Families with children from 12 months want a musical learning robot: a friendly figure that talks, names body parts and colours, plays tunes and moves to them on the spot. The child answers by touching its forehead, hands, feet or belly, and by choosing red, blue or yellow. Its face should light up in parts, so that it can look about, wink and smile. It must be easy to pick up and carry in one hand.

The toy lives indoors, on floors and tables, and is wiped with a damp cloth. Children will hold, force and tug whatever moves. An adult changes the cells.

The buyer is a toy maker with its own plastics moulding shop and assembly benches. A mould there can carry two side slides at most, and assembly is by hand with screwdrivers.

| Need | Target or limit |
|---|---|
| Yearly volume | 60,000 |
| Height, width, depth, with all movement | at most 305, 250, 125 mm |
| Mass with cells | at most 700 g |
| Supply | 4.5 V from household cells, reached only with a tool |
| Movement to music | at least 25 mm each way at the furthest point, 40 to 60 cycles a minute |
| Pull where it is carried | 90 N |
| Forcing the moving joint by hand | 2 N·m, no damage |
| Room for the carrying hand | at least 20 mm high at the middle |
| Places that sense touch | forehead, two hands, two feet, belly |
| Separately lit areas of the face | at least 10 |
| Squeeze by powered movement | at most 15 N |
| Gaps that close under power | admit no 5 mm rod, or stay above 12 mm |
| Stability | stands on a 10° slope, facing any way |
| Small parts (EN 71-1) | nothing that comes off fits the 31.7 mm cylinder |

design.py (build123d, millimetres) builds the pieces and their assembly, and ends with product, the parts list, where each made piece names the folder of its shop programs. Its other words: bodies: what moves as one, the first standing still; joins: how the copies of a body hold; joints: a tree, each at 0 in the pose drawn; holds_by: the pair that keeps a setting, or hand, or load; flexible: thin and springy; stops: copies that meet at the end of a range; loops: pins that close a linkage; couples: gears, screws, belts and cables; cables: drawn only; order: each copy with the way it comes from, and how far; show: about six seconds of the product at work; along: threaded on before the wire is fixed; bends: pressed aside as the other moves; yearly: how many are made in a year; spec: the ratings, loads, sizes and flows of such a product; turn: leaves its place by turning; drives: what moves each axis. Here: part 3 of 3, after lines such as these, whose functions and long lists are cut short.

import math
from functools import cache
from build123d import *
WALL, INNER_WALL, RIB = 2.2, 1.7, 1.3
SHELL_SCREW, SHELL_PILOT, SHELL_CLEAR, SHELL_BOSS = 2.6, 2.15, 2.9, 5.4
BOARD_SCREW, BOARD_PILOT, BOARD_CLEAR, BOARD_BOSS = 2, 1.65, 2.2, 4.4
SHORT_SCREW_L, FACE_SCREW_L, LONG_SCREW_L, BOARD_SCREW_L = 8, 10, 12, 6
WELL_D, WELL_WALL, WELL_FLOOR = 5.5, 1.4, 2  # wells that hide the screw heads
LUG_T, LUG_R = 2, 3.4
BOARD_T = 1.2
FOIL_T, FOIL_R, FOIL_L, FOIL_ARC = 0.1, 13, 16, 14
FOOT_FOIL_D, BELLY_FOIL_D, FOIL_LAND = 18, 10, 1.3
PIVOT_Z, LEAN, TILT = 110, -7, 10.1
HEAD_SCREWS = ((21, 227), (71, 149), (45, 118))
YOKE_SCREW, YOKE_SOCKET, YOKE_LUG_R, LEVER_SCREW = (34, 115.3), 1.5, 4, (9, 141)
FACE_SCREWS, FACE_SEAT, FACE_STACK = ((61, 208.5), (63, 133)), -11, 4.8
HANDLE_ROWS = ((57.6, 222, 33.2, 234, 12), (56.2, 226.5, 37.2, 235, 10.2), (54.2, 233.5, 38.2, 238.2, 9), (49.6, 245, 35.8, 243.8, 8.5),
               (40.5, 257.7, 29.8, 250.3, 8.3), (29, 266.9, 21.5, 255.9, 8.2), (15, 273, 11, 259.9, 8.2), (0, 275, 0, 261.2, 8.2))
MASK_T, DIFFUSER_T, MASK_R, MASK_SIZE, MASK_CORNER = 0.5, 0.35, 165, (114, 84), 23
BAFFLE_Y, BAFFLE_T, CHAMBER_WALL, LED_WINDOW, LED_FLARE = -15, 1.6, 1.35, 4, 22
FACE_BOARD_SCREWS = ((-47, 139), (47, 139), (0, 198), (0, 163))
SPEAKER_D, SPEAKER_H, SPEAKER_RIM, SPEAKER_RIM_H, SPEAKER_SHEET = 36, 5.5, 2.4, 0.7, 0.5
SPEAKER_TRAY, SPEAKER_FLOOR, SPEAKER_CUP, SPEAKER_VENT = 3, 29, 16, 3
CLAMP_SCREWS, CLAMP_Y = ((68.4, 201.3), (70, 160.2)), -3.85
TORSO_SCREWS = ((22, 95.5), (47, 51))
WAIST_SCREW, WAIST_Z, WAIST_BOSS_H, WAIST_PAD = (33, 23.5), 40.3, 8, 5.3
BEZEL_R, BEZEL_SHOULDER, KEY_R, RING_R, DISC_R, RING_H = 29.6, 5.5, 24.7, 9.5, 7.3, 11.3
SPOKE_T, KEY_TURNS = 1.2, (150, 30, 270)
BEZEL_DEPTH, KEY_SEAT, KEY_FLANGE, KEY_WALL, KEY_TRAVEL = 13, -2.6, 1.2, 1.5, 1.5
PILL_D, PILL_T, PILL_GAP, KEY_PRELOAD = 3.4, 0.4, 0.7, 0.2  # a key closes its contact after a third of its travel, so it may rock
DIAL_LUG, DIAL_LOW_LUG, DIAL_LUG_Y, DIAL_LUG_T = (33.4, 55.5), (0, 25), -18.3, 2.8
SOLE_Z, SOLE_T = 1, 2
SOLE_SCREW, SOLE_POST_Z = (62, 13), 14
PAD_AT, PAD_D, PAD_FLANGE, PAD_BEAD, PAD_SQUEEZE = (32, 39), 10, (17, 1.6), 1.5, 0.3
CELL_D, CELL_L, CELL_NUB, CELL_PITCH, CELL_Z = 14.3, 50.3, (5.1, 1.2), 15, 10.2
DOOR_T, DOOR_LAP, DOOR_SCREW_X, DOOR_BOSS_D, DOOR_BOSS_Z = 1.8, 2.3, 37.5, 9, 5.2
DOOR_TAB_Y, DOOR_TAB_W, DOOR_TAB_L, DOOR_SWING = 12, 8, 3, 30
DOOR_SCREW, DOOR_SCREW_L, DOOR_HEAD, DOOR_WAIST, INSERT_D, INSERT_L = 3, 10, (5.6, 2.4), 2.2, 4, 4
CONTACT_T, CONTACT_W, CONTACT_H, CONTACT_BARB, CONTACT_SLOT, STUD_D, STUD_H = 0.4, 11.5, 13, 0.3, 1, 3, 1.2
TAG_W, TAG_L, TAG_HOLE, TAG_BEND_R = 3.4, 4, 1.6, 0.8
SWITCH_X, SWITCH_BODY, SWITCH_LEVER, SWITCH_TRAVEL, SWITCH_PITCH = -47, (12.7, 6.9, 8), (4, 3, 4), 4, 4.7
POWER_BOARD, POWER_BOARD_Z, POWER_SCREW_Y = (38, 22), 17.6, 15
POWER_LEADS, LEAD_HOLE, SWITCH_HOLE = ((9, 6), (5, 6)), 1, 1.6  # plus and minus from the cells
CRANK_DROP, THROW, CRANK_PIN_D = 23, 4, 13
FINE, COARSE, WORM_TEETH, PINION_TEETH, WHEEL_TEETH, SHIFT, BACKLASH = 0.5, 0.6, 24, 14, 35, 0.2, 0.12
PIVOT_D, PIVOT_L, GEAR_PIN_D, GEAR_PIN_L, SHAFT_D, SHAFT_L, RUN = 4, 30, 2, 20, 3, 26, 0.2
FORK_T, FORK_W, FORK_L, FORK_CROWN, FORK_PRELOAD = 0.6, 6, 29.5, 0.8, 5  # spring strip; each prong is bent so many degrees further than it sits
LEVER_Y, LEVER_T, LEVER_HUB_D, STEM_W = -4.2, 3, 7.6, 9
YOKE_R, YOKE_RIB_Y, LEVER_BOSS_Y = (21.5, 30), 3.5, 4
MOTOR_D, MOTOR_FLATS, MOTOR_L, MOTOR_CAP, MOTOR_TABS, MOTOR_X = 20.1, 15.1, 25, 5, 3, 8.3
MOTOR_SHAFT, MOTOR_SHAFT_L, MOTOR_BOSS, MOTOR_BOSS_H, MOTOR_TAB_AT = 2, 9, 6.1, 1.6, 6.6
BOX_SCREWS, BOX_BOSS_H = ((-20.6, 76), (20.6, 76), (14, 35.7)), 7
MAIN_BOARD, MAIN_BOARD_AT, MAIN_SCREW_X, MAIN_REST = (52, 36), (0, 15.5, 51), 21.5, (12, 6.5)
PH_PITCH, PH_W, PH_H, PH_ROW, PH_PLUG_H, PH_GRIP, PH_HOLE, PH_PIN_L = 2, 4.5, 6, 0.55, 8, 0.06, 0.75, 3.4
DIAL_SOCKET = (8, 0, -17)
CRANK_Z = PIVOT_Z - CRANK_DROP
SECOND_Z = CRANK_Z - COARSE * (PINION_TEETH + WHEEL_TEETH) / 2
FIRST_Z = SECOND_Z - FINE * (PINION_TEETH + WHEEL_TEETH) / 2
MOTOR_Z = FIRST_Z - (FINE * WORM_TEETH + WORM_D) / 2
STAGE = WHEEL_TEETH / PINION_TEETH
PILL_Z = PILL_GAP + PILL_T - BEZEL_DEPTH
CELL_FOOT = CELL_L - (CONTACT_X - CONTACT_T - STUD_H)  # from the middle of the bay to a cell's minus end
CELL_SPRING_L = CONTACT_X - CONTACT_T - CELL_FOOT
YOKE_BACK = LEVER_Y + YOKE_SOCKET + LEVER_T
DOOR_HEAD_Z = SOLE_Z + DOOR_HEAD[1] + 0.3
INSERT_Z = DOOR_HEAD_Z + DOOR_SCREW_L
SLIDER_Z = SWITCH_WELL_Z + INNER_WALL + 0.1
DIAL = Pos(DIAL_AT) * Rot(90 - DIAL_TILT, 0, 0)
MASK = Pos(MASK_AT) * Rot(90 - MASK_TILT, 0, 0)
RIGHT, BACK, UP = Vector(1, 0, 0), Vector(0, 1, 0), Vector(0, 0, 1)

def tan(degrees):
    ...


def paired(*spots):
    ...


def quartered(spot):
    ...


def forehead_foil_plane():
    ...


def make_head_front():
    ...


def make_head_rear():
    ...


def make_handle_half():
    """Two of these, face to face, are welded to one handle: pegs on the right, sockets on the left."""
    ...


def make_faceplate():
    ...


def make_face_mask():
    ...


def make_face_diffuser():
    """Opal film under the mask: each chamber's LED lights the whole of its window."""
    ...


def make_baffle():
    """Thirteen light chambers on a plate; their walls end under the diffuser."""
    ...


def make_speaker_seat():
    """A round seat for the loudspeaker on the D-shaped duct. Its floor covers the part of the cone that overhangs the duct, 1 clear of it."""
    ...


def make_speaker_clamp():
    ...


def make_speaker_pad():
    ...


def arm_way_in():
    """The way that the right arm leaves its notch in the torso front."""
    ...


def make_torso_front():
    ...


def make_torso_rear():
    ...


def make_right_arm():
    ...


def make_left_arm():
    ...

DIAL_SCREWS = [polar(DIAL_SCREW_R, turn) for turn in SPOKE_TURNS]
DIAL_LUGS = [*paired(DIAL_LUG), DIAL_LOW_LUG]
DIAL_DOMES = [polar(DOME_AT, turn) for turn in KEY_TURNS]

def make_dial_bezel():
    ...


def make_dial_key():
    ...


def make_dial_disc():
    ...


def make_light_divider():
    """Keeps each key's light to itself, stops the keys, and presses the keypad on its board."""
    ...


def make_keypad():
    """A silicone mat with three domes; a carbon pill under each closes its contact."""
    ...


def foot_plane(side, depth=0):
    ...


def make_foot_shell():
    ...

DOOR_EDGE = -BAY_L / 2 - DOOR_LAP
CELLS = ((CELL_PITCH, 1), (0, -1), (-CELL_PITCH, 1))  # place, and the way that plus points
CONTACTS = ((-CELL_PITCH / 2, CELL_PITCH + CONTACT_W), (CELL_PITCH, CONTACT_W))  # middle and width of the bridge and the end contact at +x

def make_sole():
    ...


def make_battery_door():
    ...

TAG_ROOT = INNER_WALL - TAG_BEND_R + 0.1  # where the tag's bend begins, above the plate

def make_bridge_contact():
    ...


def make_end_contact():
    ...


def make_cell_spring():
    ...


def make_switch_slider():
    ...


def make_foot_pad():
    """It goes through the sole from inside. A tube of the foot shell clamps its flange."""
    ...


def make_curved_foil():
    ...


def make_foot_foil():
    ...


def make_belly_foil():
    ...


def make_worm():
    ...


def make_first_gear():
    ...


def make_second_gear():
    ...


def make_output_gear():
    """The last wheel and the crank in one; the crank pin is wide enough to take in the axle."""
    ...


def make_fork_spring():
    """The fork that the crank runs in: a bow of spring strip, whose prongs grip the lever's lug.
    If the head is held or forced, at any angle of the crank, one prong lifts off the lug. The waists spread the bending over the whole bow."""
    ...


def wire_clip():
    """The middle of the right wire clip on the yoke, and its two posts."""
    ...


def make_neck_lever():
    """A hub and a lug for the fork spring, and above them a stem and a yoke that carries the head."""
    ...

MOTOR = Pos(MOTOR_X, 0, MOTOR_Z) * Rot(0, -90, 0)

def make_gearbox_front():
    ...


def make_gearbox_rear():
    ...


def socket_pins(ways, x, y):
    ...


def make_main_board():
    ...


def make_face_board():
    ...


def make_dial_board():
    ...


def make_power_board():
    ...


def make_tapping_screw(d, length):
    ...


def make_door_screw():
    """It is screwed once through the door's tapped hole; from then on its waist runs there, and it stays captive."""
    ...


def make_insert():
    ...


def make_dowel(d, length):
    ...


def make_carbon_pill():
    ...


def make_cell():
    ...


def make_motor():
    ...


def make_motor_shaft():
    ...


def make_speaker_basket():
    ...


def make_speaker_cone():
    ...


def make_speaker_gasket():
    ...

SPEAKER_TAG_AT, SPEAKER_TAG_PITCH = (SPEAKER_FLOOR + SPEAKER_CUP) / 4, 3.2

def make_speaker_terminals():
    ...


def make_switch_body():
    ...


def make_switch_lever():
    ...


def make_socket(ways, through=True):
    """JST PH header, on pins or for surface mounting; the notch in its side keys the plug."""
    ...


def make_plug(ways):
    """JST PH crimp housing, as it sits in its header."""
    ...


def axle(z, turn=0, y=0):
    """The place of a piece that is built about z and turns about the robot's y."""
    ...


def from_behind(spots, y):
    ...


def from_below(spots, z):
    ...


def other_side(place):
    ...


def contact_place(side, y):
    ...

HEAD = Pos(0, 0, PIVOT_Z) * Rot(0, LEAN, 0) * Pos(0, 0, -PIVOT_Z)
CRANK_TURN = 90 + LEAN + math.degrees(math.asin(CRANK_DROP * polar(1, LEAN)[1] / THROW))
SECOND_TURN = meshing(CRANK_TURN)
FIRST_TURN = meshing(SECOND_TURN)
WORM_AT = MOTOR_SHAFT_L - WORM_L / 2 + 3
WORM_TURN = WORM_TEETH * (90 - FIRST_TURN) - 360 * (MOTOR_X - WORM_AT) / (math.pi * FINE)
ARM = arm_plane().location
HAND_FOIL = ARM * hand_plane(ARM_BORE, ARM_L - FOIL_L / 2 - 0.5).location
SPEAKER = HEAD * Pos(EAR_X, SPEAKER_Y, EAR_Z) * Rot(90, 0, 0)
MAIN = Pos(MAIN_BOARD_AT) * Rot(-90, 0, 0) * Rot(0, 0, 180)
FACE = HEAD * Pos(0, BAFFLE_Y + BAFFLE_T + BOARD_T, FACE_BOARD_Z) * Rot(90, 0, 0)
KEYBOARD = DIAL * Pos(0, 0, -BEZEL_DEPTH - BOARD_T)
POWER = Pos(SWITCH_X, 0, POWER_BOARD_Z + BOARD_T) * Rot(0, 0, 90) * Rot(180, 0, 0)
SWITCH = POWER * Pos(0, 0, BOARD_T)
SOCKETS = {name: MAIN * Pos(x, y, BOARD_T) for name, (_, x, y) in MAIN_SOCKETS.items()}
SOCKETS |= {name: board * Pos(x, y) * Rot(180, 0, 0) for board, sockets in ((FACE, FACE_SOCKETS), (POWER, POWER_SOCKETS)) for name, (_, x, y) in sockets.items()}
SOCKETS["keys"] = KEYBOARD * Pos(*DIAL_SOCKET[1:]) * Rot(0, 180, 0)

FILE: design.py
if __name__ == "__main__":
    short, middling, long = (make_tapping_screw(SHELL_SCREW, length) for length in (SHORT_SCREW_L, FACE_SCREW_L, LONG_SCREW_L))
    small = make_tapping_screw(BOARD_SCREW, BOARD_SCREW_L)
    key, handle, foil, foot_foil, pad, cell = make_dial_key(), make_handle_half(), make_curved_foil(), make_foot_foil(), make_foot_pad(), make_cell()
    bridge, end, pill, gear_pin = make_bridge_contact(), make_end_contact(), make_carbon_pill(), make_dowel(GEAR_PIN_D, GEAR_PIN_L)
    cell_spring = make_cell_spring()
    socket, plug = ({ways: make(ways) for ways in (2, 3, 4, 8, 9)} for make in (make_socket, make_plug))
    assembly = Compound(children=[
        Location() * make_torso_front(),  # Torso front-1
        Location() * make_torso_rear(),  # Torso rear-1
        *[place * short for place in from_behind(paired(TORSO_SCREWS[0]), WELL_FLOOR)],  # Neck screw
        *[place * long for place in from_behind(paired(TORSO_SCREWS[1]), WELL_FLOOR)],  # Hip screw
        ARM * make_right_arm(),  # Right arm-1
        other_side(ARM) * make_left_arm(),  # Left arm-1
        *[place * foil for place in (HAND_FOIL, other_side(HAND_FOIL), HEAD * forehead_foil_plane().location)],  # Curved foil

        DIAL * make_dial_bezel(),  # Dial bezel-1
        DIAL * Rot(0, 0, KEY_TURNS[0]) * key,  # Red key-1
        DIAL * Rot(0, 0, KEY_TURNS[1]) * key,  # Blue key-1
        DIAL * Rot(0, 0, KEY_TURNS[2]) * key,  # Yellow key-1
        DIAL * make_dial_disc(),  # Dial disc-1
        DIAL * Pos(0, 0, RING_H - INNER_WALL) * make_belly_foil(),  # Belly foil-1
        DIAL * make_light_divider(),  # Light divider-1
        DIAL * make_keypad(),  # Keypad-1
        *[DIAL * Pos(x, y, PILL_Z) * pill for x, y in DIAL_DOMES],  # Carbon pill
        KEYBOARD * make_dial_board(),  # Dial board-1
        *[KEYBOARD * place * small for place in from_below(DIAL_SCREWS, 0)],  # Dial board screw
        *[place * short for place in from_behind(DIAL_LUGS, DIAL_LUG_Y + DIAL_LUG_T)],  # Dial screw

        Location() * make_gearbox_front(),  # Gearbox front-1
        Location() * make_gearbox_rear(),  # Gearbox rear-1
        *[place * small for place in from_behind(BOX_SCREWS, LUG_T)],  # Gearbox screw
        MOTOR * make_motor(),  # Motor-1
        MOTOR * make_motor_shaft(),  # Motor shaft-1
        MOTOR * Pos(0, 0, WORM_AT) * Rot(0, 0, WORM_TURN) * make_worm(),  # Worm-1
        axle(FIRST_Z, FIRST_TURN) * make_first_gear(),  # First gear-1
        axle(SECOND_Z, SECOND_TURN) * make_second_gear(),  # Second gear-1
        *[axle(z, y=-GEAR_PIN_L / 2) * gear_pin for z in (FIRST_Z, SECOND_Z)],  # Gear pin
        axle(CRANK_Z, CRANK_TURN) * make_output_gear(),  # Output gear-1
        axle(CRANK_Z, y=-SHAFT_L / 2) * make_dowel(SHAFT_D, SHAFT_L),  # Output pin-1
        axle(PIVOT_Z, y=-PIVOT_L / 2) * make_dowel(PIVOT_D, PIVOT_L),  # Pivot pin-1
        HEAD * make_neck_lever(),  # Neck lever-1
        HEAD * Pos(0, LEVER_Y - RUN - FORK_W / 2, PIVOT_Z) * make_fork_spring(),  # Fork spring-1

        MAIN * make_main_board(),  # Main board-1
        *[MAIN * Pos(x, y, BOARD_T) * small for x, y in paired((MAIN_SCREW_X, 0))],  # Main board screw
        *[SOCKETS[name] * socket[2] for name in ("right hand", "left hand", "feet")],  # Two-way socket
        *[SOCKETS[name] * plug[2] for name in ("right hand", "left hand", "feet", "forehead")],  # Two-way plug
        SOCKETS["motor"] * socket[3],  # Three-way socket-1
        *[SOCKETS[name] * plug[3] for name in ("motor", "speaker")],  # Three-way plug
        *[SOCKETS[name] * socket[4] for name in ("base", "power")],  # Four-way socket
        *[SOCKETS[name] * plug[4] for name in ("base", "power")],  # Four-way plug
        SOCKETS["face"] * socket[9],  # Nine-way socket-1
        *[SOCKETS[name] * plug[9] for name in ("face", "head")],  # Nine-way plug
        SOCKETS["dial"] * socket[8],  # Eight-way socket-1
        SOCKETS["keys"] * make_socket(DIAL_SOCKET[0], through=False),  # Dial socket-1
        *[SOCKETS[name] * plug[8] for name in ("dial", "keys")],  # Eight-way plug

        HEAD * make_head_front(),  # Head front-1
        HEAD * make_head_rear(),  # Head rear-1
        *[HEAD * place * short for place in from_behind(paired(*HEAD_SCREWS), WELL_FLOOR)],  # Head screw
        *[HEAD * place * middling for place in from_behind(paired(YOKE_SCREW), YOKE_BACK)],  # Yoke screw
        *[HEAD * place * short for place in from_behind(paired(LEVER_SCREW), LEVER_BOSS_Y + WELL_FLOOR)],  # Lever screw
        *[HEAD * Rot(0, 0, turn) * handle for turn in (0, 180)],  # Handle half
        HEAD * make_faceplate(),  # Faceplate-1
        HEAD * MASK * make_face_mask(),  # Face mask-1
        HEAD * MASK * Pos(0, 0, -MASK_T) * make_face_diffuser(),  # Face diffuser-1
        HEAD * make_baffle(),  # Baffle-1
        *[HEAD * place * middling for place in from_behind(paired(*FACE_SCREWS), FACE_SEAT + FACE_STACK)],  # Face screw
        FACE * make_face_board(),  # Face board-1
        *[HEAD * place * small for place in from_behind(FACE_BOARD_SCREWS, BAFFLE_Y + BAFFLE_T + BOARD_T)],  # Face board screw
        SOCKETS["head"] * make_socket(9, through=False),  # Face socket-1
        SOCKETS["speaker"] * make_socket(3, through=False),  # Speaker socket-1
        SOCKETS["forehead"] * make_socket(2, through=False),  # Forehead socket-1
        SPEAKER * make_speaker_seat(),  # Speaker seat-1
        SPEAKER * make_speaker_basket(),  # Speaker basket-1
        SPEAKER * make_speaker_cone(),  # Speaker cone-1
        SPEAKER * make_speaker_gasket(),  # Speaker gasket-1
        SPEAKER * make_speaker_terminals(),  # Speaker terminals-1
        SPEAKER * Pos(0, 0, -SPEAKER_RIM_H - SPEAKER_SHEET) * make_speaker_pad(),  # Speaker pad-1
        HEAD * make_speaker_clamp(),  # Speaker clamp-1
        *[HEAD * place * small for place in from_behind(CLAMP_SCREWS, CLAMP_Y + INNER_WALL)],  # Speaker screw

        Location() * make_foot_shell(),  # Foot shell-1
        *[foot_plane(side, WALL + FOIL_LAND).location * foot_foil for side in (1, -1)],  # Foot foil
        *[place * long for place in from_below(quartered(WAIST_SCREW), WAIST_Z - WAIST_PAD)],  # Waist screw
        Location() * make_sole(),  # Sole-1
        *[place * short for place in from_below(quartered(SOLE_SCREW), SOLE_POST_Z - WELL_FLOOR)],  # Sole screw
        *[Pos(x, y) * pad for x, y in quartered(PAD_AT)],  # Foot pad
        *[contact_place(side, CONTACTS[0][0]) * bridge for side in (1, -1)],  # Bridge contact
        *[contact_place(side, CONTACTS[1][0]) * end for side in (1, -1)],  # End contact
        *[Pos(-way * (CELL_FOOT + CELL_SPRING_L), y, CELL_Z) * Rot(0, way * 90, 0) * cell_spring for y, way in CELLS],  # Cell spring
        *[Pos(-way * CELL_FOOT, y, CELL_Z) * Rot(0, way * 90, 0) * cell for y, way in CELLS],  # Cell
        Location() * make_battery_door(),  # Battery door-1
        from_below([(DOOR_SCREW_X, 0)], DOOR_HEAD_Z)[0] * make_door_screw(),  # Door screw-1
        Pos(DOOR_SCREW_X, 0, INSERT_Z) * make_insert(),  # Door insert-1
        POWER * make_power_board(),  # Power board-1
        *[Pos(SWITCH_X, side * POWER_SCREW_Y, POWER_BOARD_Z + BOARD_T) * small for side in (1, -1)],  # Power board screw
        SWITCH * make_switch_body(),  # Switch body-1
        SWITCH * make_switch_lever(),  # Switch lever-1
        Pos(SWITCH_X, -SWITCH_TRAVEL / 2) * make_switch_slider(),  # Switch slider-1
    ])

# ================================================================ Product

LIME, TEAL, ORANGE, WHITE, BLACK, IVORY = "#c4d42c plastic", "#08a8c8 plastic", "#f57a1a plastic", "white plastic", "black plastic", "#ece6d2 plastic"
MOTOR_NAME = "small brushed DC motor 130, 6 V, 12500 rpm, knurled shaft"
SPEAKER_NAME = "small loudspeaker 36 x 5.5, 8 ohm, 0.5 W"
SWITCH_NAME = "slide switch SPDT, 12.7 x 6.9, 4 mm travel, lever 4"
KEYS = ("Red key", "Blue key", "Yellow key")
WAYS = {"Two": 2, "Three": 3, "Four": 4, "Eight": 8, "Nine": 9}
SURFACE_SOCKETS = {"Dial": 8, "Face": 9, "Speaker": 3, "Forehead": 2}
OUT_OF_DIAL = list(DIAL.z_axis.direction)
BEHIND_DIAL = [-v for v in OUT_OF_DIAL]
REAR, FRONT, BELOW, ABOVE = [0, 1, 0], [0, -1, 0], [0, 0, -1], [0, 0, 1]


def made(material, finish, *names, folder=None, **more):
    return {name: {"folder": folder or name.lower().replace(" ", "_"), "material": material, "finish": finish, **more} for name in names}


def screws(d, length, *names):
    return {f"{name} screw": {"bought": f"TAPPING {d}x{length}"} for name in names}


def copies(name, count):
    return [f"{name}-{k + 1}" for k in range(count)]


def at(place, *point):
    return list((place * Pos(*point)).position)


def put(names, way=None, travel=30):
    return {"put": [names] if isinstance(names, str) else names, **({"from": list(way), "travel": travel} if way else {})}


def group(name, *steps):
    return {"group": name, "steps": list(steps)}


def normal(place, sign=1):
    return list(place.z_axis.direction * sign)


def terminal(place, *point, way=UP):
    """Where a lead leaves a terminal, and which way."""
    return (place * Pos(*point)).position, (place * Pos(way)).position - place.position


def plug_way(name, ways=1, k=0):
    return terminal(SOCKETS[name], socket_pins(ways, 0, 0)[k][0], -PH_ROW, PH_PLUG_H)


def lead(colour, start, body_points, end, head_points=(), d=0.9, ends_on="body", starts_on="body"):
    """A lead between two terminals, through points of the body and then of the upright head."""
    points = [start[0], *map(Vector, body_points), *((HEAD * Pos(point)).position for point in head_points), end[0]]
    ways = [start[1], *((b - a).normalized() + (c - b).normalized() for a, b, c in zip(points, points[1:], points[2:])), -end[1]]
    bodies = [starts_on, *["body"] * len(body_points), *["head"] * len(head_points), ends_on]
    return {"d": d, "finish": f"{colour} rubber", "through": [[body, list(point), list(way.normalized())] for body, point, way in zip(bodies, points, ways)]}


def shifted(points, side=1, by=(0, 0, 0)):
    return [Vector(side * x, y, z) + by for x, y, z in points]


def bundled(k):
    return 0.5 - k % 2, k // 2 - 1, 0


def plugs(sockets):
    return list(sockets.values())


UP_THE_NECK = ((7, 26.3, 68), (13, 19, 75.5), (19, 14.5, 83), (19, 9, 88.8), (16.4, 6.5, 95), (13.2, 6, 103), (10.5, 6, 112), (9.6, 6.5, 122))
TO_THE_FACE = ((wire_clip()[0][0], 7, wire_clip()[0][1]), (18.5, 7.5, 139), (19, 8, 147), (13, 7, 154))
FACE_LOOM = (("blue", 1), ("blue", 1), ("red", 1), ("black", 1), *[("grey", -1)] * 5)  # colour, and the side of the lever that the lead passes
TO_THE_SOLE = ((-15.5, 27.5, 33.5), (-15.5, 21, 28.5), (-11, 6, 26), (-13, -9, 26), (-24, -13, 26), (-31, -3, 27), (-27, 9, 30), (-34, 12, 34), (-40, 4, 35))
TO_THE_DIAL = ((0, 28, 33.5), (0, 23, 27), (0, -7, 27), (0, -13.6, 33), (0, -14, 38))
TO_THE_HAND = ((28, 22, 43), (30, 16, 53), (31, 14, 64), (33, 6, 72), at(ARM, 0, 0, 0), at(ARM, 2, 2, 12))
TO_THE_FEET = (((-52, -10, 31.5), (-44, -17, 28), (-30, -19, 23), (-10, -9, 22), (14, -9, 22), (34, -6, 25), (50, -8, 22), (53, -21, 13), (45, -31, 12)),
               ((-55, -3, 31.5), (-61, 1, 28), (-66, -4, 21), (-67.5, -15, 12.5), (-61, -24, 8), (-50, -24, 8), (-44, -31, 12)))
CELL_TAGS = [terminal(contact_place(side, CONTACTS[1][0]), 0, TAG_ROOT + TAG_BEND_R + CONTACT_T, CONTACT_T + TAG_BEND_R + TAG_L - TAG_W / 2, way=BACK) for side in (1, -1)]
POWER_PADS = [terminal(POWER, *spot, 0, way=-UP) for spot in POWER_LEADS]
MOTOR_TAGS = [terminal(MOTOR, up * MOTOR_TAB_AT, 0, -MOTOR_L - MOTOR_TABS, way=-UP) for up in (1, -1)]
SPEAKER_TAGS = [terminal(SPEAKER, x, -SPEAKER_TAG_AT, -SPEAKER_TRAY - SPEAKER_SHEET - 0.8, way=-UP) for x in (SPEAKER_TAG_PITCH / 2, -SPEAKER_TAG_PITCH / 2)]
HAND_PADS = [terminal(place, 0, 0, -FOIL_T, way=-UP) for place in (HAND_FOIL, other_side(HAND_FOIL))]
FOOT_PADS = [terminal(foot_plane(side, WALL + FOIL_LAND).location, 0, 0, -FOIL_T, way=-UP) for side in (1, -1)]
# Each board's sockets, with the plug that goes in
MAIN_PLUGS = {"Two-way socket-1": "Two-way plug-1", "Two-way socket-2": "Two-way plug-2", **{f"{word}-way socket-1": f"{word}-way plug-1" for word in ("Three", "Four", "Eight", "Nine")}}
FACE_PLUGS = {"Face socket-1": "Nine-way plug-2", "Speaker socket-1": "Three-way plug-2", "Forehead socket-1": "Two-way plug-4"}
POWER_PLUGS = {"Four-way socket-2": "Four-way plug-2", "Two-way socket-3": "Two-way plug-3"}
BOARD_PLUGS = {"Main board-1": MAIN_PLUGS, "Face board-1": FACE_PLUGS, "Power board-1": POWER_PLUGS, "Dial board-1": {"Dial socket-1": "Eight-way plug-2"}}
SPRUNG_CONTACTS = {"Bridge contact-2": "Cell spring-1", "Bridge contact-1": "Cell spring-2", "End contact-2": "Cell spring-3"}
HEAD_SCREW_COPIES = copies("Head screw", 2 * len(HEAD_SCREWS))
HEAD_COPIES = ["Neck lever-1", "Fork spring-1", "Head front-1", "Head rear-1", "Faceplate-1", "Face mask-1", "Face diffuser-1", "Baffle-1", "Face board-1", "Curved foil-3", *FACE_PLUGS, *plugs(FACE_PLUGS),
               "Speaker seat-1", "Speaker basket-1", "Speaker cone-1", "Speaker gasket-1", "Speaker terminals-1", "Speaker pad-1", "Speaker clamp-1", *copies("Handle half", 2), *HEAD_SCREW_COPIES,
               *copies("Yoke screw", 2), *copies("Lever screw", 2), *copies("Face screw", 4), *copies("Face board screw", 4), *copies("Speaker screw", 2)]
ARM_OUT = arm_way_in()

product = {
    "name": "Toddler's musical learning robot",
    "yearly": 60000,
    "pieces": {
        **made("ABS", LIME, "Torso front", "Torso rear", "Handle half", "Dial disc"),
        **made("ABS", TEAL, "Head front", "Head rear"),
        **made("ABS", ORANGE, "Right arm", "Left arm"),
        **made("ABS", WHITE, "Foot shell", "Sole", "Battery door", "Dial bezel", "Light divider", "Baffle", "Speaker seat", "Speaker clamp", "Switch slider", "Gearbox front", "Gearbox rear"),
        **made("PC", BLACK, "Faceplate"),  # smoke-tinted: black until the face is lit
        # The keys are translucent, and lit from behind
        **made("PC", "#d01c24 plastic", KEYS[0], folder="dial_key"),
        **made("PC", "#1074b8 plastic", KEYS[1], folder="dial_key"),
        **made("PC", "#f8b414 plastic", KEYS[2], folder="dial_key"),
        **made("PET", BLACK, "Face mask"),
        **made("PET", WHITE, "Face diffuser"),  # opal, and translucent
        **made("silicone", "light grey plastic", "Keypad"),
        **made("foam", "dark grey plastic", "Speaker pad"),
        **made("TPE", "grey plastic", "Foot pad"),
        **made("acetal (POM)", WHITE, "Worm", "Second gear"),
        **made("PA6", IVORY, "First gear", "Output gear"),
        **made("PA6-GF30", IVORY, "Neck lever"),
        **made("spring steel", "steel", "Fork spring", flexible=True),
        **made("spring steel", "nickel", "Cell spring"),
        **made("steel DC01", "nickel", "Bridge contact", "End contact", set=True),
        **made("copper", "copper", "Curved foil", "Foot foil", "Belly foil"),
        **made("FR4", "green plastic", "Main board", "Face board", "Dial board", "Power board"),
        **screws(SHELL_SCREW, SHORT_SCREW_L, "Neck", "Dial", "Head", "Lever", "Sole"),
        **screws(SHELL_SCREW, FACE_SCREW_L, "Face", "Yoke"),
        **screws(SHELL_SCREW, LONG_SCREW_L, "Hip", "Waist"),
        **screws(BOARD_SCREW, BOARD_SCREW_L, "Dial board", "Gearbox", "Main board", "Face board", "Speaker", "Power board"),
        "Door screw": {"bought": f"captive pan head screw M{DOOR_SCREW} x {DOOR_SCREW_L}, waisted shank", "material": "steel", "finish": "zinc steel", "grams": 0.7,
                       "threads": [{"male": True, "d": DOOR_SCREW, "pitch": 0.5, "from": [0, 0, INSERT_L - DOOR_SCREW_L], "to": [0, 0, -DOOR_SCREW_L]}]},
        "Door insert": {"bought": f"INSERT M{DOOR_SCREW}x{INSERT_L}"},
        "Carbon pill": {"bought": f"conductive rubber contact pill {PILL_D} x {PILL_T}", "material": "silicone", "finish": "black rubber", "grams": 0.005},
        "Pivot pin": {"bought": f"ISO2338 {PIVOT_D}x{PIVOT_L}"},
        "Gear pin": {"bought": f"ISO2338 {GEAR_PIN_D}x{GEAR_PIN_L}"},
        "Output pin": {"bought": f"ISO2338 {SHAFT_D}x{SHAFT_L}"},
        "Cell": {"bought": "CELL AA"},
        "Motor": {"bought": MOTOR_NAME, "material": "steel", "finish": "zinc steel", "grams": 16.6},
        "Motor shaft": {"bought": MOTOR_NAME, "material": "steel", "finish": "steel", "grams": 0.27},
        "Speaker basket": {"bought": SPEAKER_NAME, "material": "steel", "finish": "zinc steel", "grams": 8.5},
        "Speaker cone": {"bought": SPEAKER_NAME, "material": "PET", "finish": BLACK, "grams": 0.26, "flexible": True},
        "Speaker gasket": {"bought": SPEAKER_NAME, "material": "card", "finish": "grey plastic", "grams": 0.15},
        "Speaker terminals": {"bought": SPEAKER_NAME, "material": "FR4", "finish": "green plastic", "grams": 0.06},
        "Switch body": {"bought": SWITCH_NAME, "material": "steel", "finish": "nickel", "grams": 1.54},
        "Switch lever": {"bought": SWITCH_NAME, "material": "PA6", "finish": BLACK, "grams": 0.3},
        **{f"{word}-way socket": {"bought": f"JST PH header B{ways}B-PH-K, 2 A", "material": "PA6", "finish": IVORY, "grams": 0.06 * ways} for word, ways in WAYS.items()},
        **{f"{name} socket": {"bought": f"JST PH header B{ways}B-PH-SM4-TB, 2 A", "material": "PA6", "finish": IVORY, "grams": 0.07 * ways} for name, ways in SURFACE_SOCKETS.items()},
        **{f"{word}-way plug": {"bought": f"JST PH plug PHR-{ways} with crimp contacts, 2 A", "material": "PA6", "finish": WHITE, "grams": 0.07 * ways} for word, ways in WAYS.items()},
    },
    "bodies": {
        "body": ["Torso front-1"],
        "head": HEAD_COPIES,  # the fork spring moves with the lever until the head is held
        "crank": ["Output gear-1"],
        "second gear": ["Second gear-1"],
        "first gear": ["First gear-1"],
        "rotor": ["Motor shaft-1", "Worm-1"],
        **{name.lower(): [f"{name}-1"] for name in KEYS},
        "switch": ["Switch slider-1", "Switch lever-1"],
    },
    "joins": [
        ["Worm-1", "Motor shaft-1", "press"],  # on a knurl, which is drawn plain
        ["Door insert-1", "Sole-1", "press"],  # pressed in hot, so that the plastic fills its knurl
        ["Handle half-1", "Handle half-2", "weld"],  # ultrasonic; the ridge that melts away isn't drawn
        ["Face diffuser-1", "Baffle-1", "glue"], ["Face mask-1", "Face diffuser-1", "glue"],
        *[[pill, "Keypad-1", "glue"] for pill in copies("Carbon pill", 3)],
        *[[foil, shell, "glue"] for foil, shell in (*zip(copies("Curved foil", 3), ("Right arm-1", "Left arm-1", "Head front-1")), ("Belly foil-1", "Dial disc-1"))],
        *[[foil, "Foot shell-1", "glue"] for foil in copies("Foot foil", 2)],
        *[[spring, contact, "solder"] for contact, spring in SPRUNG_CONTACTS.items()],
        *[[contact, "Sole-1", "stake"] for contact in copies("Bridge contact", 2) + copies("End contact", 2)],  # the tag is bent over the bay's roof
        *[[socket, board, "solder"] for board, sockets in BOARD_PLUGS.items() for socket in sockets],
        ["Switch body-1", "Power board-1", "solder"],
        # The plugs hold by their contacts and a friction lock, and are pulled out by hand
        *[[plug, socket, "press"] for sockets in BOARD_PLUGS.values() for socket, plug in sockets.items()],
    ],
    "joints": [
        {"name": "tilt", "type": "hinge", "on": "body", "moves": "head", "at": [0, 0, PIVOT_Z], "axis": REAR, "range": [-TILT - LEAN, TILT - LEAN]},
        *[{"name": name, "type": "hinge", "on": "body", "moves": name, "at": [0, 0, z], "axis": REAR} for name, z in (("crank", CRANK_Z), ("second gear", SECOND_Z), ("first gear", FIRST_Z))],
        {"name": "rotor", "type": "hinge", "on": "body", "moves": "rotor", "at": [MOTOR_X, 0, MOTOR_Z], "axis": [-1, 0, 0]},
        *[{"name": name.lower(), "type": "slide", "on": "body", "moves": name.lower(), "at": at(DIAL, *spot, 0), "axis": BEHIND_DIAL, "range": [0, KEY_TRAVEL], "holds_by": "hand"}
          for name, spot in zip(KEYS, DIAL_DOMES)],  # the keypad's domes push the keys back out
        {"name": "switch", "type": "slide", "on": "body", "moves": "switch", "at": [SWITCH_X, 0, SLIDER_Z], "axis": REAR, "range": [0, SWITCH_TRAVEL], "holds_by": ["Switch lever-1", "Switch body-1"]},
    ],
    "stops": [
        *[{"joint": name.lower(), "at": end, "between": [f"{name}-1", stop]} for name in KEYS for end, stop in ((0, "Dial bezel-1"), (KEY_TRAVEL, "Light divider-1"))],
        *[{"joint": "switch", "at": end, "between": ["Switch lever-1", "Switch body-1"]} for end in (0, SWITCH_TRAVEL)],
    ],
    "loops": [{"between": ["head", "crank"], "type": "slot", "at": at(axle(CRANK_Z, CRANK_TURN), THROW, 0, LEVER_Y - RUN - FORK_W / 2), "axis": REAR, "along": normal(HEAD)}],
    "couples": [
        {"follows": "first gear", "drive": "rotor", "ratio": -1 / WORM_TEETH, "between": ["First gear-1", "Worm-1"]},
        {"follows": "second gear", "drive": "first gear", "ratio": -1 / STAGE, "between": ["Second gear-1", "First gear-1"]},
        {"follows": "crank", "drive": "second gear", "ratio": -1 / STAGE, "between": ["Output gear-1", "Second gear-1"]},
    ],
    "bends": [["Keypad-1", f"{name}-1"] for name in KEYS],
    # The robot's one driven axis is the tilt. It needs 0.007 N m at the crank, and 0.04 with the head held and the fork sprung open; the gearing gives 0.017 at 50 rpm and 0.068 at the peak.
    # The fork presses with 10 N at most at the neck and 4 N on an arm. Gears, crank and prongs run in plastic-safe grease.
    "drives": [{"joint": "rotor", "by": ["Motor-1", "Motor shaft-1"], "rated": 0.0005, "peak": 0.002, "speed": 45000}],  # the tilt's drive, given at the motor's own shaft
    # Rail 4.5 V, 1.1 A: three LR6 cells in series -> resettable fuse and slide switch on the power board -> four-way loom -> MOSFET against reversed cells on the main board.
    # The switch is the stop: it cuts motor and all else.
    # Rail 3.3 V, 60 mA: regulator on the main board, for controller, speech memory and the dial's LEDs.
    # Rails 3.3 V and 2.8 V, 1 mA each: two regulators on the face board, one for the shift registers, and one behind a filter for the forehead's touch chip alone.
    # Motor (0.75 A stalled): MOSFET, flyback diode, 100 nF and a 0.35 A resettable fuse on the main board, over the red and black pair. No encoder and no brake: the worm holds the head.
    # Loudspeaker (8 ohm, 0.43 W, 0.33 A peak): bridge amplifier on the main board, over the blue pair of the nine-way loom and a plug on the face board.
    # Face board (4.5 V, 110 mA): supply, four shift-register lines and the forehead's touch signal, over the nine-way loom through the neck.
    # Dial board: three LEDs, three keys and the belly electrode, over the eight-way ribbon.
    # Hand electrodes: a plug each on the main board. Foot electrodes: one plug on the power board, and on over the four-way loom. Forehead electrode: a plug on the face board.
    # Leads are soldered to foils, motor and loudspeaker before these are fitted. The belly foil's lead is threaded through the dial board and soldered on its back.
    # The loops in the base let the sole be held 80 below it for plugging.
    "cables": [
        lead("red", CELL_TAGS[0], [(21, 15, 23.2), (0, 14, 21.5), (-25, 11, 22), (-37, 9.5, 23.5)], POWER_PADS[0], d=1),
        lead("black", CELL_TAGS[1], [(-28, -12, 23.5), (-33, -5, 22.5), (-37, 4, 23.5)], POWER_PADS[1], d=1),
        *[lead(colour, plug_way("base", 4, k), shifted(TO_THE_SOLE, by=(0.5 - k % 2, 0.5 - k % 2, k // 2 * 1.1 - 0.5)), plug_way("power", 4, k), d=1) for k, colour in enumerate(("red", "black", "yellow", "yellow"))],
        *[lead(colour, plug_way("motor", 3, 2 * k), [(20 - 3 * k, 27.5 + 0.5 * k, 53 - 2 * k), (29, 21.5 + k, 55 - 3 * k), (37, 14, 58.5 - 3 * k), (41, 4.5, 57.6 - 11.5 * k)], MOTOR_TAGS[k], d=1) for k, colour in enumerate(("red", "black"))],
        *[lead(colour, plug_way("dial", 8, k), shifted(TO_THE_DIAL, by=(3.5 - k, 0, 0)), plug_way("keys", 8, k)) for k, colour in enumerate(("black", *["grey"] * 7))],
        *[lead(colour, plug_way("face", 9, k), shifted(UP_THE_NECK, side, bundled(k % 5)), plug_way("head", 9, 8 - k), shifted(TO_THE_FACE, side, bundled(k % 5)), ends_on="head") for k, (colour, side) in enumerate(FACE_LOOM)],
        *[lead("blue", plug_way("speaker", 3, 2 * k), [], SPEAKER_TAGS[k], shifted([(45, 3, 152), (58, 7, 157), (70, 5, 166)], by=(0, 0, 1.5 * k)), starts_on="head", ends_on="head") for k in (0, 1)],
        lead("white", plug_way("right hand", 2, 0), [(24.5, 27.6, 39), *TO_THE_HAND], HAND_PADS[0]),
        lead("white", plug_way("left hand", 2, 0), [(12.5, 28.5, 41), (0, 29.5, 45), (-22, 28, 43), *shifted(TO_THE_HAND, -1)], HAND_PADS[1]),
        *[lead("yellow", plug_way("feet", 2, k), way, FOOT_PADS[k]) for k, way in enumerate(TO_THE_FEET)],
        lead("white", terminal(KEYBOARD, 0, 0, BOARD_T), [at(DIAL, 2.5, 0, -2)], terminal(DIAL, 0, 0, RING_H - INNER_WALL - FOIL_T, way=-UP)),
        lead("white", plug_way("forehead", 2, 1), [], terminal(HEAD * forehead_foil_plane().location, 0, 0, -FOIL_T, way=-UP), [(-8, 2, 204), (-5, 3, 214), (-1, -3, 223), (0, -12, 226)], starts_on="head", ends_on="head"),
    ],
    "order": [
        put("Torso front-1"),
        group("disc", put("Dial disc-1"), put("Belly foil-1", BEHIND_DIAL)),
        group("dial board", put("Dial board-1"), put("Dial socket-1", BEHIND_DIAL, 15)),
        group("keypad", put("Keypad-1"), put(copies("Carbon pill", 3), BEHIND_DIAL, 10)),
        group("dial", put("Dial bezel-1"), put([f"{name}-1" for name in KEYS], BEHIND_DIAL, 40), put("@disc", BEHIND_DIAL, 40), put("Light divider-1", BEHIND_DIAL),
              put("@keypad", BEHIND_DIAL), put("@dial board", BEHIND_DIAL), put(copies("Dial board screw", 3), BEHIND_DIAL), put("Eight-way plug-2", BEHIND_DIAL, 15)),
        put("@dial", BEHIND_DIAL, 60),
        put(copies("Dial screw", 3), REAR),
        group("right arm", put("Right arm-1"), {"put": ["Curved foil-1"], "path": [normal(HAND_FOIL, -3), normal(ARM, -45)]}),
        group("left arm", put("Left arm-1"), {"put": ["Curved foil-2"], "path": [normal(other_side(HAND_FOIL), -3), normal(other_side(ARM), -45)]}),
        put("@right arm", ARM_OUT, 50),
        put("@left arm", (-ARM_OUT.X, ARM_OUT.Y, ARM_OUT.Z), 50),
        group("lever", put("Neck lever-1"), put("Fork spring-1", FRONT, 15)),
        group("motor", put(["Motor-1", "Motor shaft-1"]), put("Worm-1", (-1, 0, 0))),
        group("main board", put("Main board-1"), put(list(MAIN_PLUGS), REAR, 15)),
        group("drive", put("Gearbox front-1"), put(["Pivot pin-1", "Output pin-1", *copies("Gear pin", 2)], REAR), put("@lever", REAR, 40), put("Output gear-1", REAR, 40), put("First gear-1", REAR),
              put("Second gear-1", REAR), put("@motor", REAR), put("Gearbox rear-1", REAR), put(copies("Gearbox screw", 3), REAR), put("@main board", REAR), put(copies("Main board screw", 2), REAR)),
        put("@drive", REAR, 50),
        put(plugs(MAIN_PLUGS), REAR, 15),  # the looms for sole and head hang out with their other plugs
        put("Torso rear-1", REAR, 50),
        put(copies("Neck screw", 2) + copies("Hip screw", 2), REAR, 45),
        group("feet", put("Foot shell-1"), *[{"put": [f"Foot foil-{k}"], "path": [normal(foot_plane(side).location, -1), [0, 0, -35]]} for k, side in ((1, 1), (2, -1))]),
        put("@feet", BELOW, 45),
        put(copies("Waist screw", 4), BELOW, 50),
        group("power board", put("Power board-1"), put(["Switch body-1", "Switch lever-1"], BELOW, 15), put(list(POWER_PLUGS), ABOVE, 15)),
        *[group(f"sprung contact {k + 1}", put(contact), put(spring, (way, 0, 0), 10)) for k, ((contact, spring), (_, way)) in enumerate(zip(SPRUNG_CONTACTS.items(), CELLS))],
        group("sole", put("Sole-1"), put("End contact-1", BELOW), *[put(f"@sprung contact {k + 1}", BELOW) for k in range(len(CELLS))],
              put(["Door insert-1", "Switch slider-1", *copies("Foot pad", 4)], ABOVE, 20), put("@power board", ABOVE, 20), put(copies("Power board screw", 2), ABOVE, 15),
              put(plugs(POWER_PLUGS), ABOVE, 15)),  # plugged under the open base, on the looms' slack
        put("@sole", BELOW),
        put(copies("Sole screw", 4), BELOW),
        group("face board", put("Face board-1"), put(list(FACE_PLUGS), REAR, 15)),
        group("display", put("Baffle-1"), put("Face diffuser-1", normal(HEAD * MASK), 20), put("Face mask-1", normal(HEAD * MASK), 20), put("@face board", REAR, 20), put(copies("Face board screw", 4), REAR, 15)),
        group("speaker", put(["Speaker basket-1", "Speaker cone-1", "Speaker gasket-1", "Speaker terminals-1"])),
        group("face", put("Head front-1"), {"put": ["Curved foil-3"], "path": [normal(HEAD * forehead_foil_plane().location, -4), [0, 30, 0]]}, put("Faceplate-1", REAR, 50), put("@display", REAR, 45),
              put(copies("Face screw", 4), REAR, 20), put("Speaker seat-1", REAR, 20), put("@speaker", REAR, 20), put("Speaker pad-1", REAR, 20), put("Speaker clamp-1", REAR, 20),
              put(copies("Speaker screw", 2), REAR, 20), put(plugs(FACE_PLUGS)[1:], REAR, 15)),
        put("@face", FRONT, 60),
        put(copies("Yoke screw", 2), REAR, 20),
        put("Nine-way plug-2", REAR, 15),
        group("handle", put("Handle half-1"), put("Handle half-2", REAR, 20)),
        put("@handle", REAR),
        put("Head rear-1", REAR, 60),
        put(HEAD_SCREW_COPIES + copies("Lever screw", 2), REAR, 60),
        put(copies("Cell", 3), BELOW, 25),  # minus end first, against its spring
        {**put("Battery door-1", (1, 0, -tan(DOOR_SWING)), 15), "turn": {"at": [DOOR_EDGE, 0, SOLE_Z], "axis": REAR, "angle": DOOR_SWING}},
        put("Door screw-1", BELOW, 15),
    ],
    "show": [
        {"move": {"yellow key": KEY_TRAVEL}, "seconds": 0.4},
        {"move": {"yellow key": 0}, "light": True, "seconds": 0.4},
        {"move": {"rotor": 3 * 360 * WORM_TEETH * STAGE ** 2}, "seconds": 4.8, "steady": True},
    ],
    "spec": {"grams": 600, "size": [198, 110, 275], "volts": 4.5,  # the mass is an estimate
             "loads": [{"on": "Handle half-1", "newtons": 90, "way": ABOVE, "at": at(HEAD, 0, -3, HANDLE_ROWS[-1][3])}, {"joint": "tilt", "newton_metres": 2}]},
}
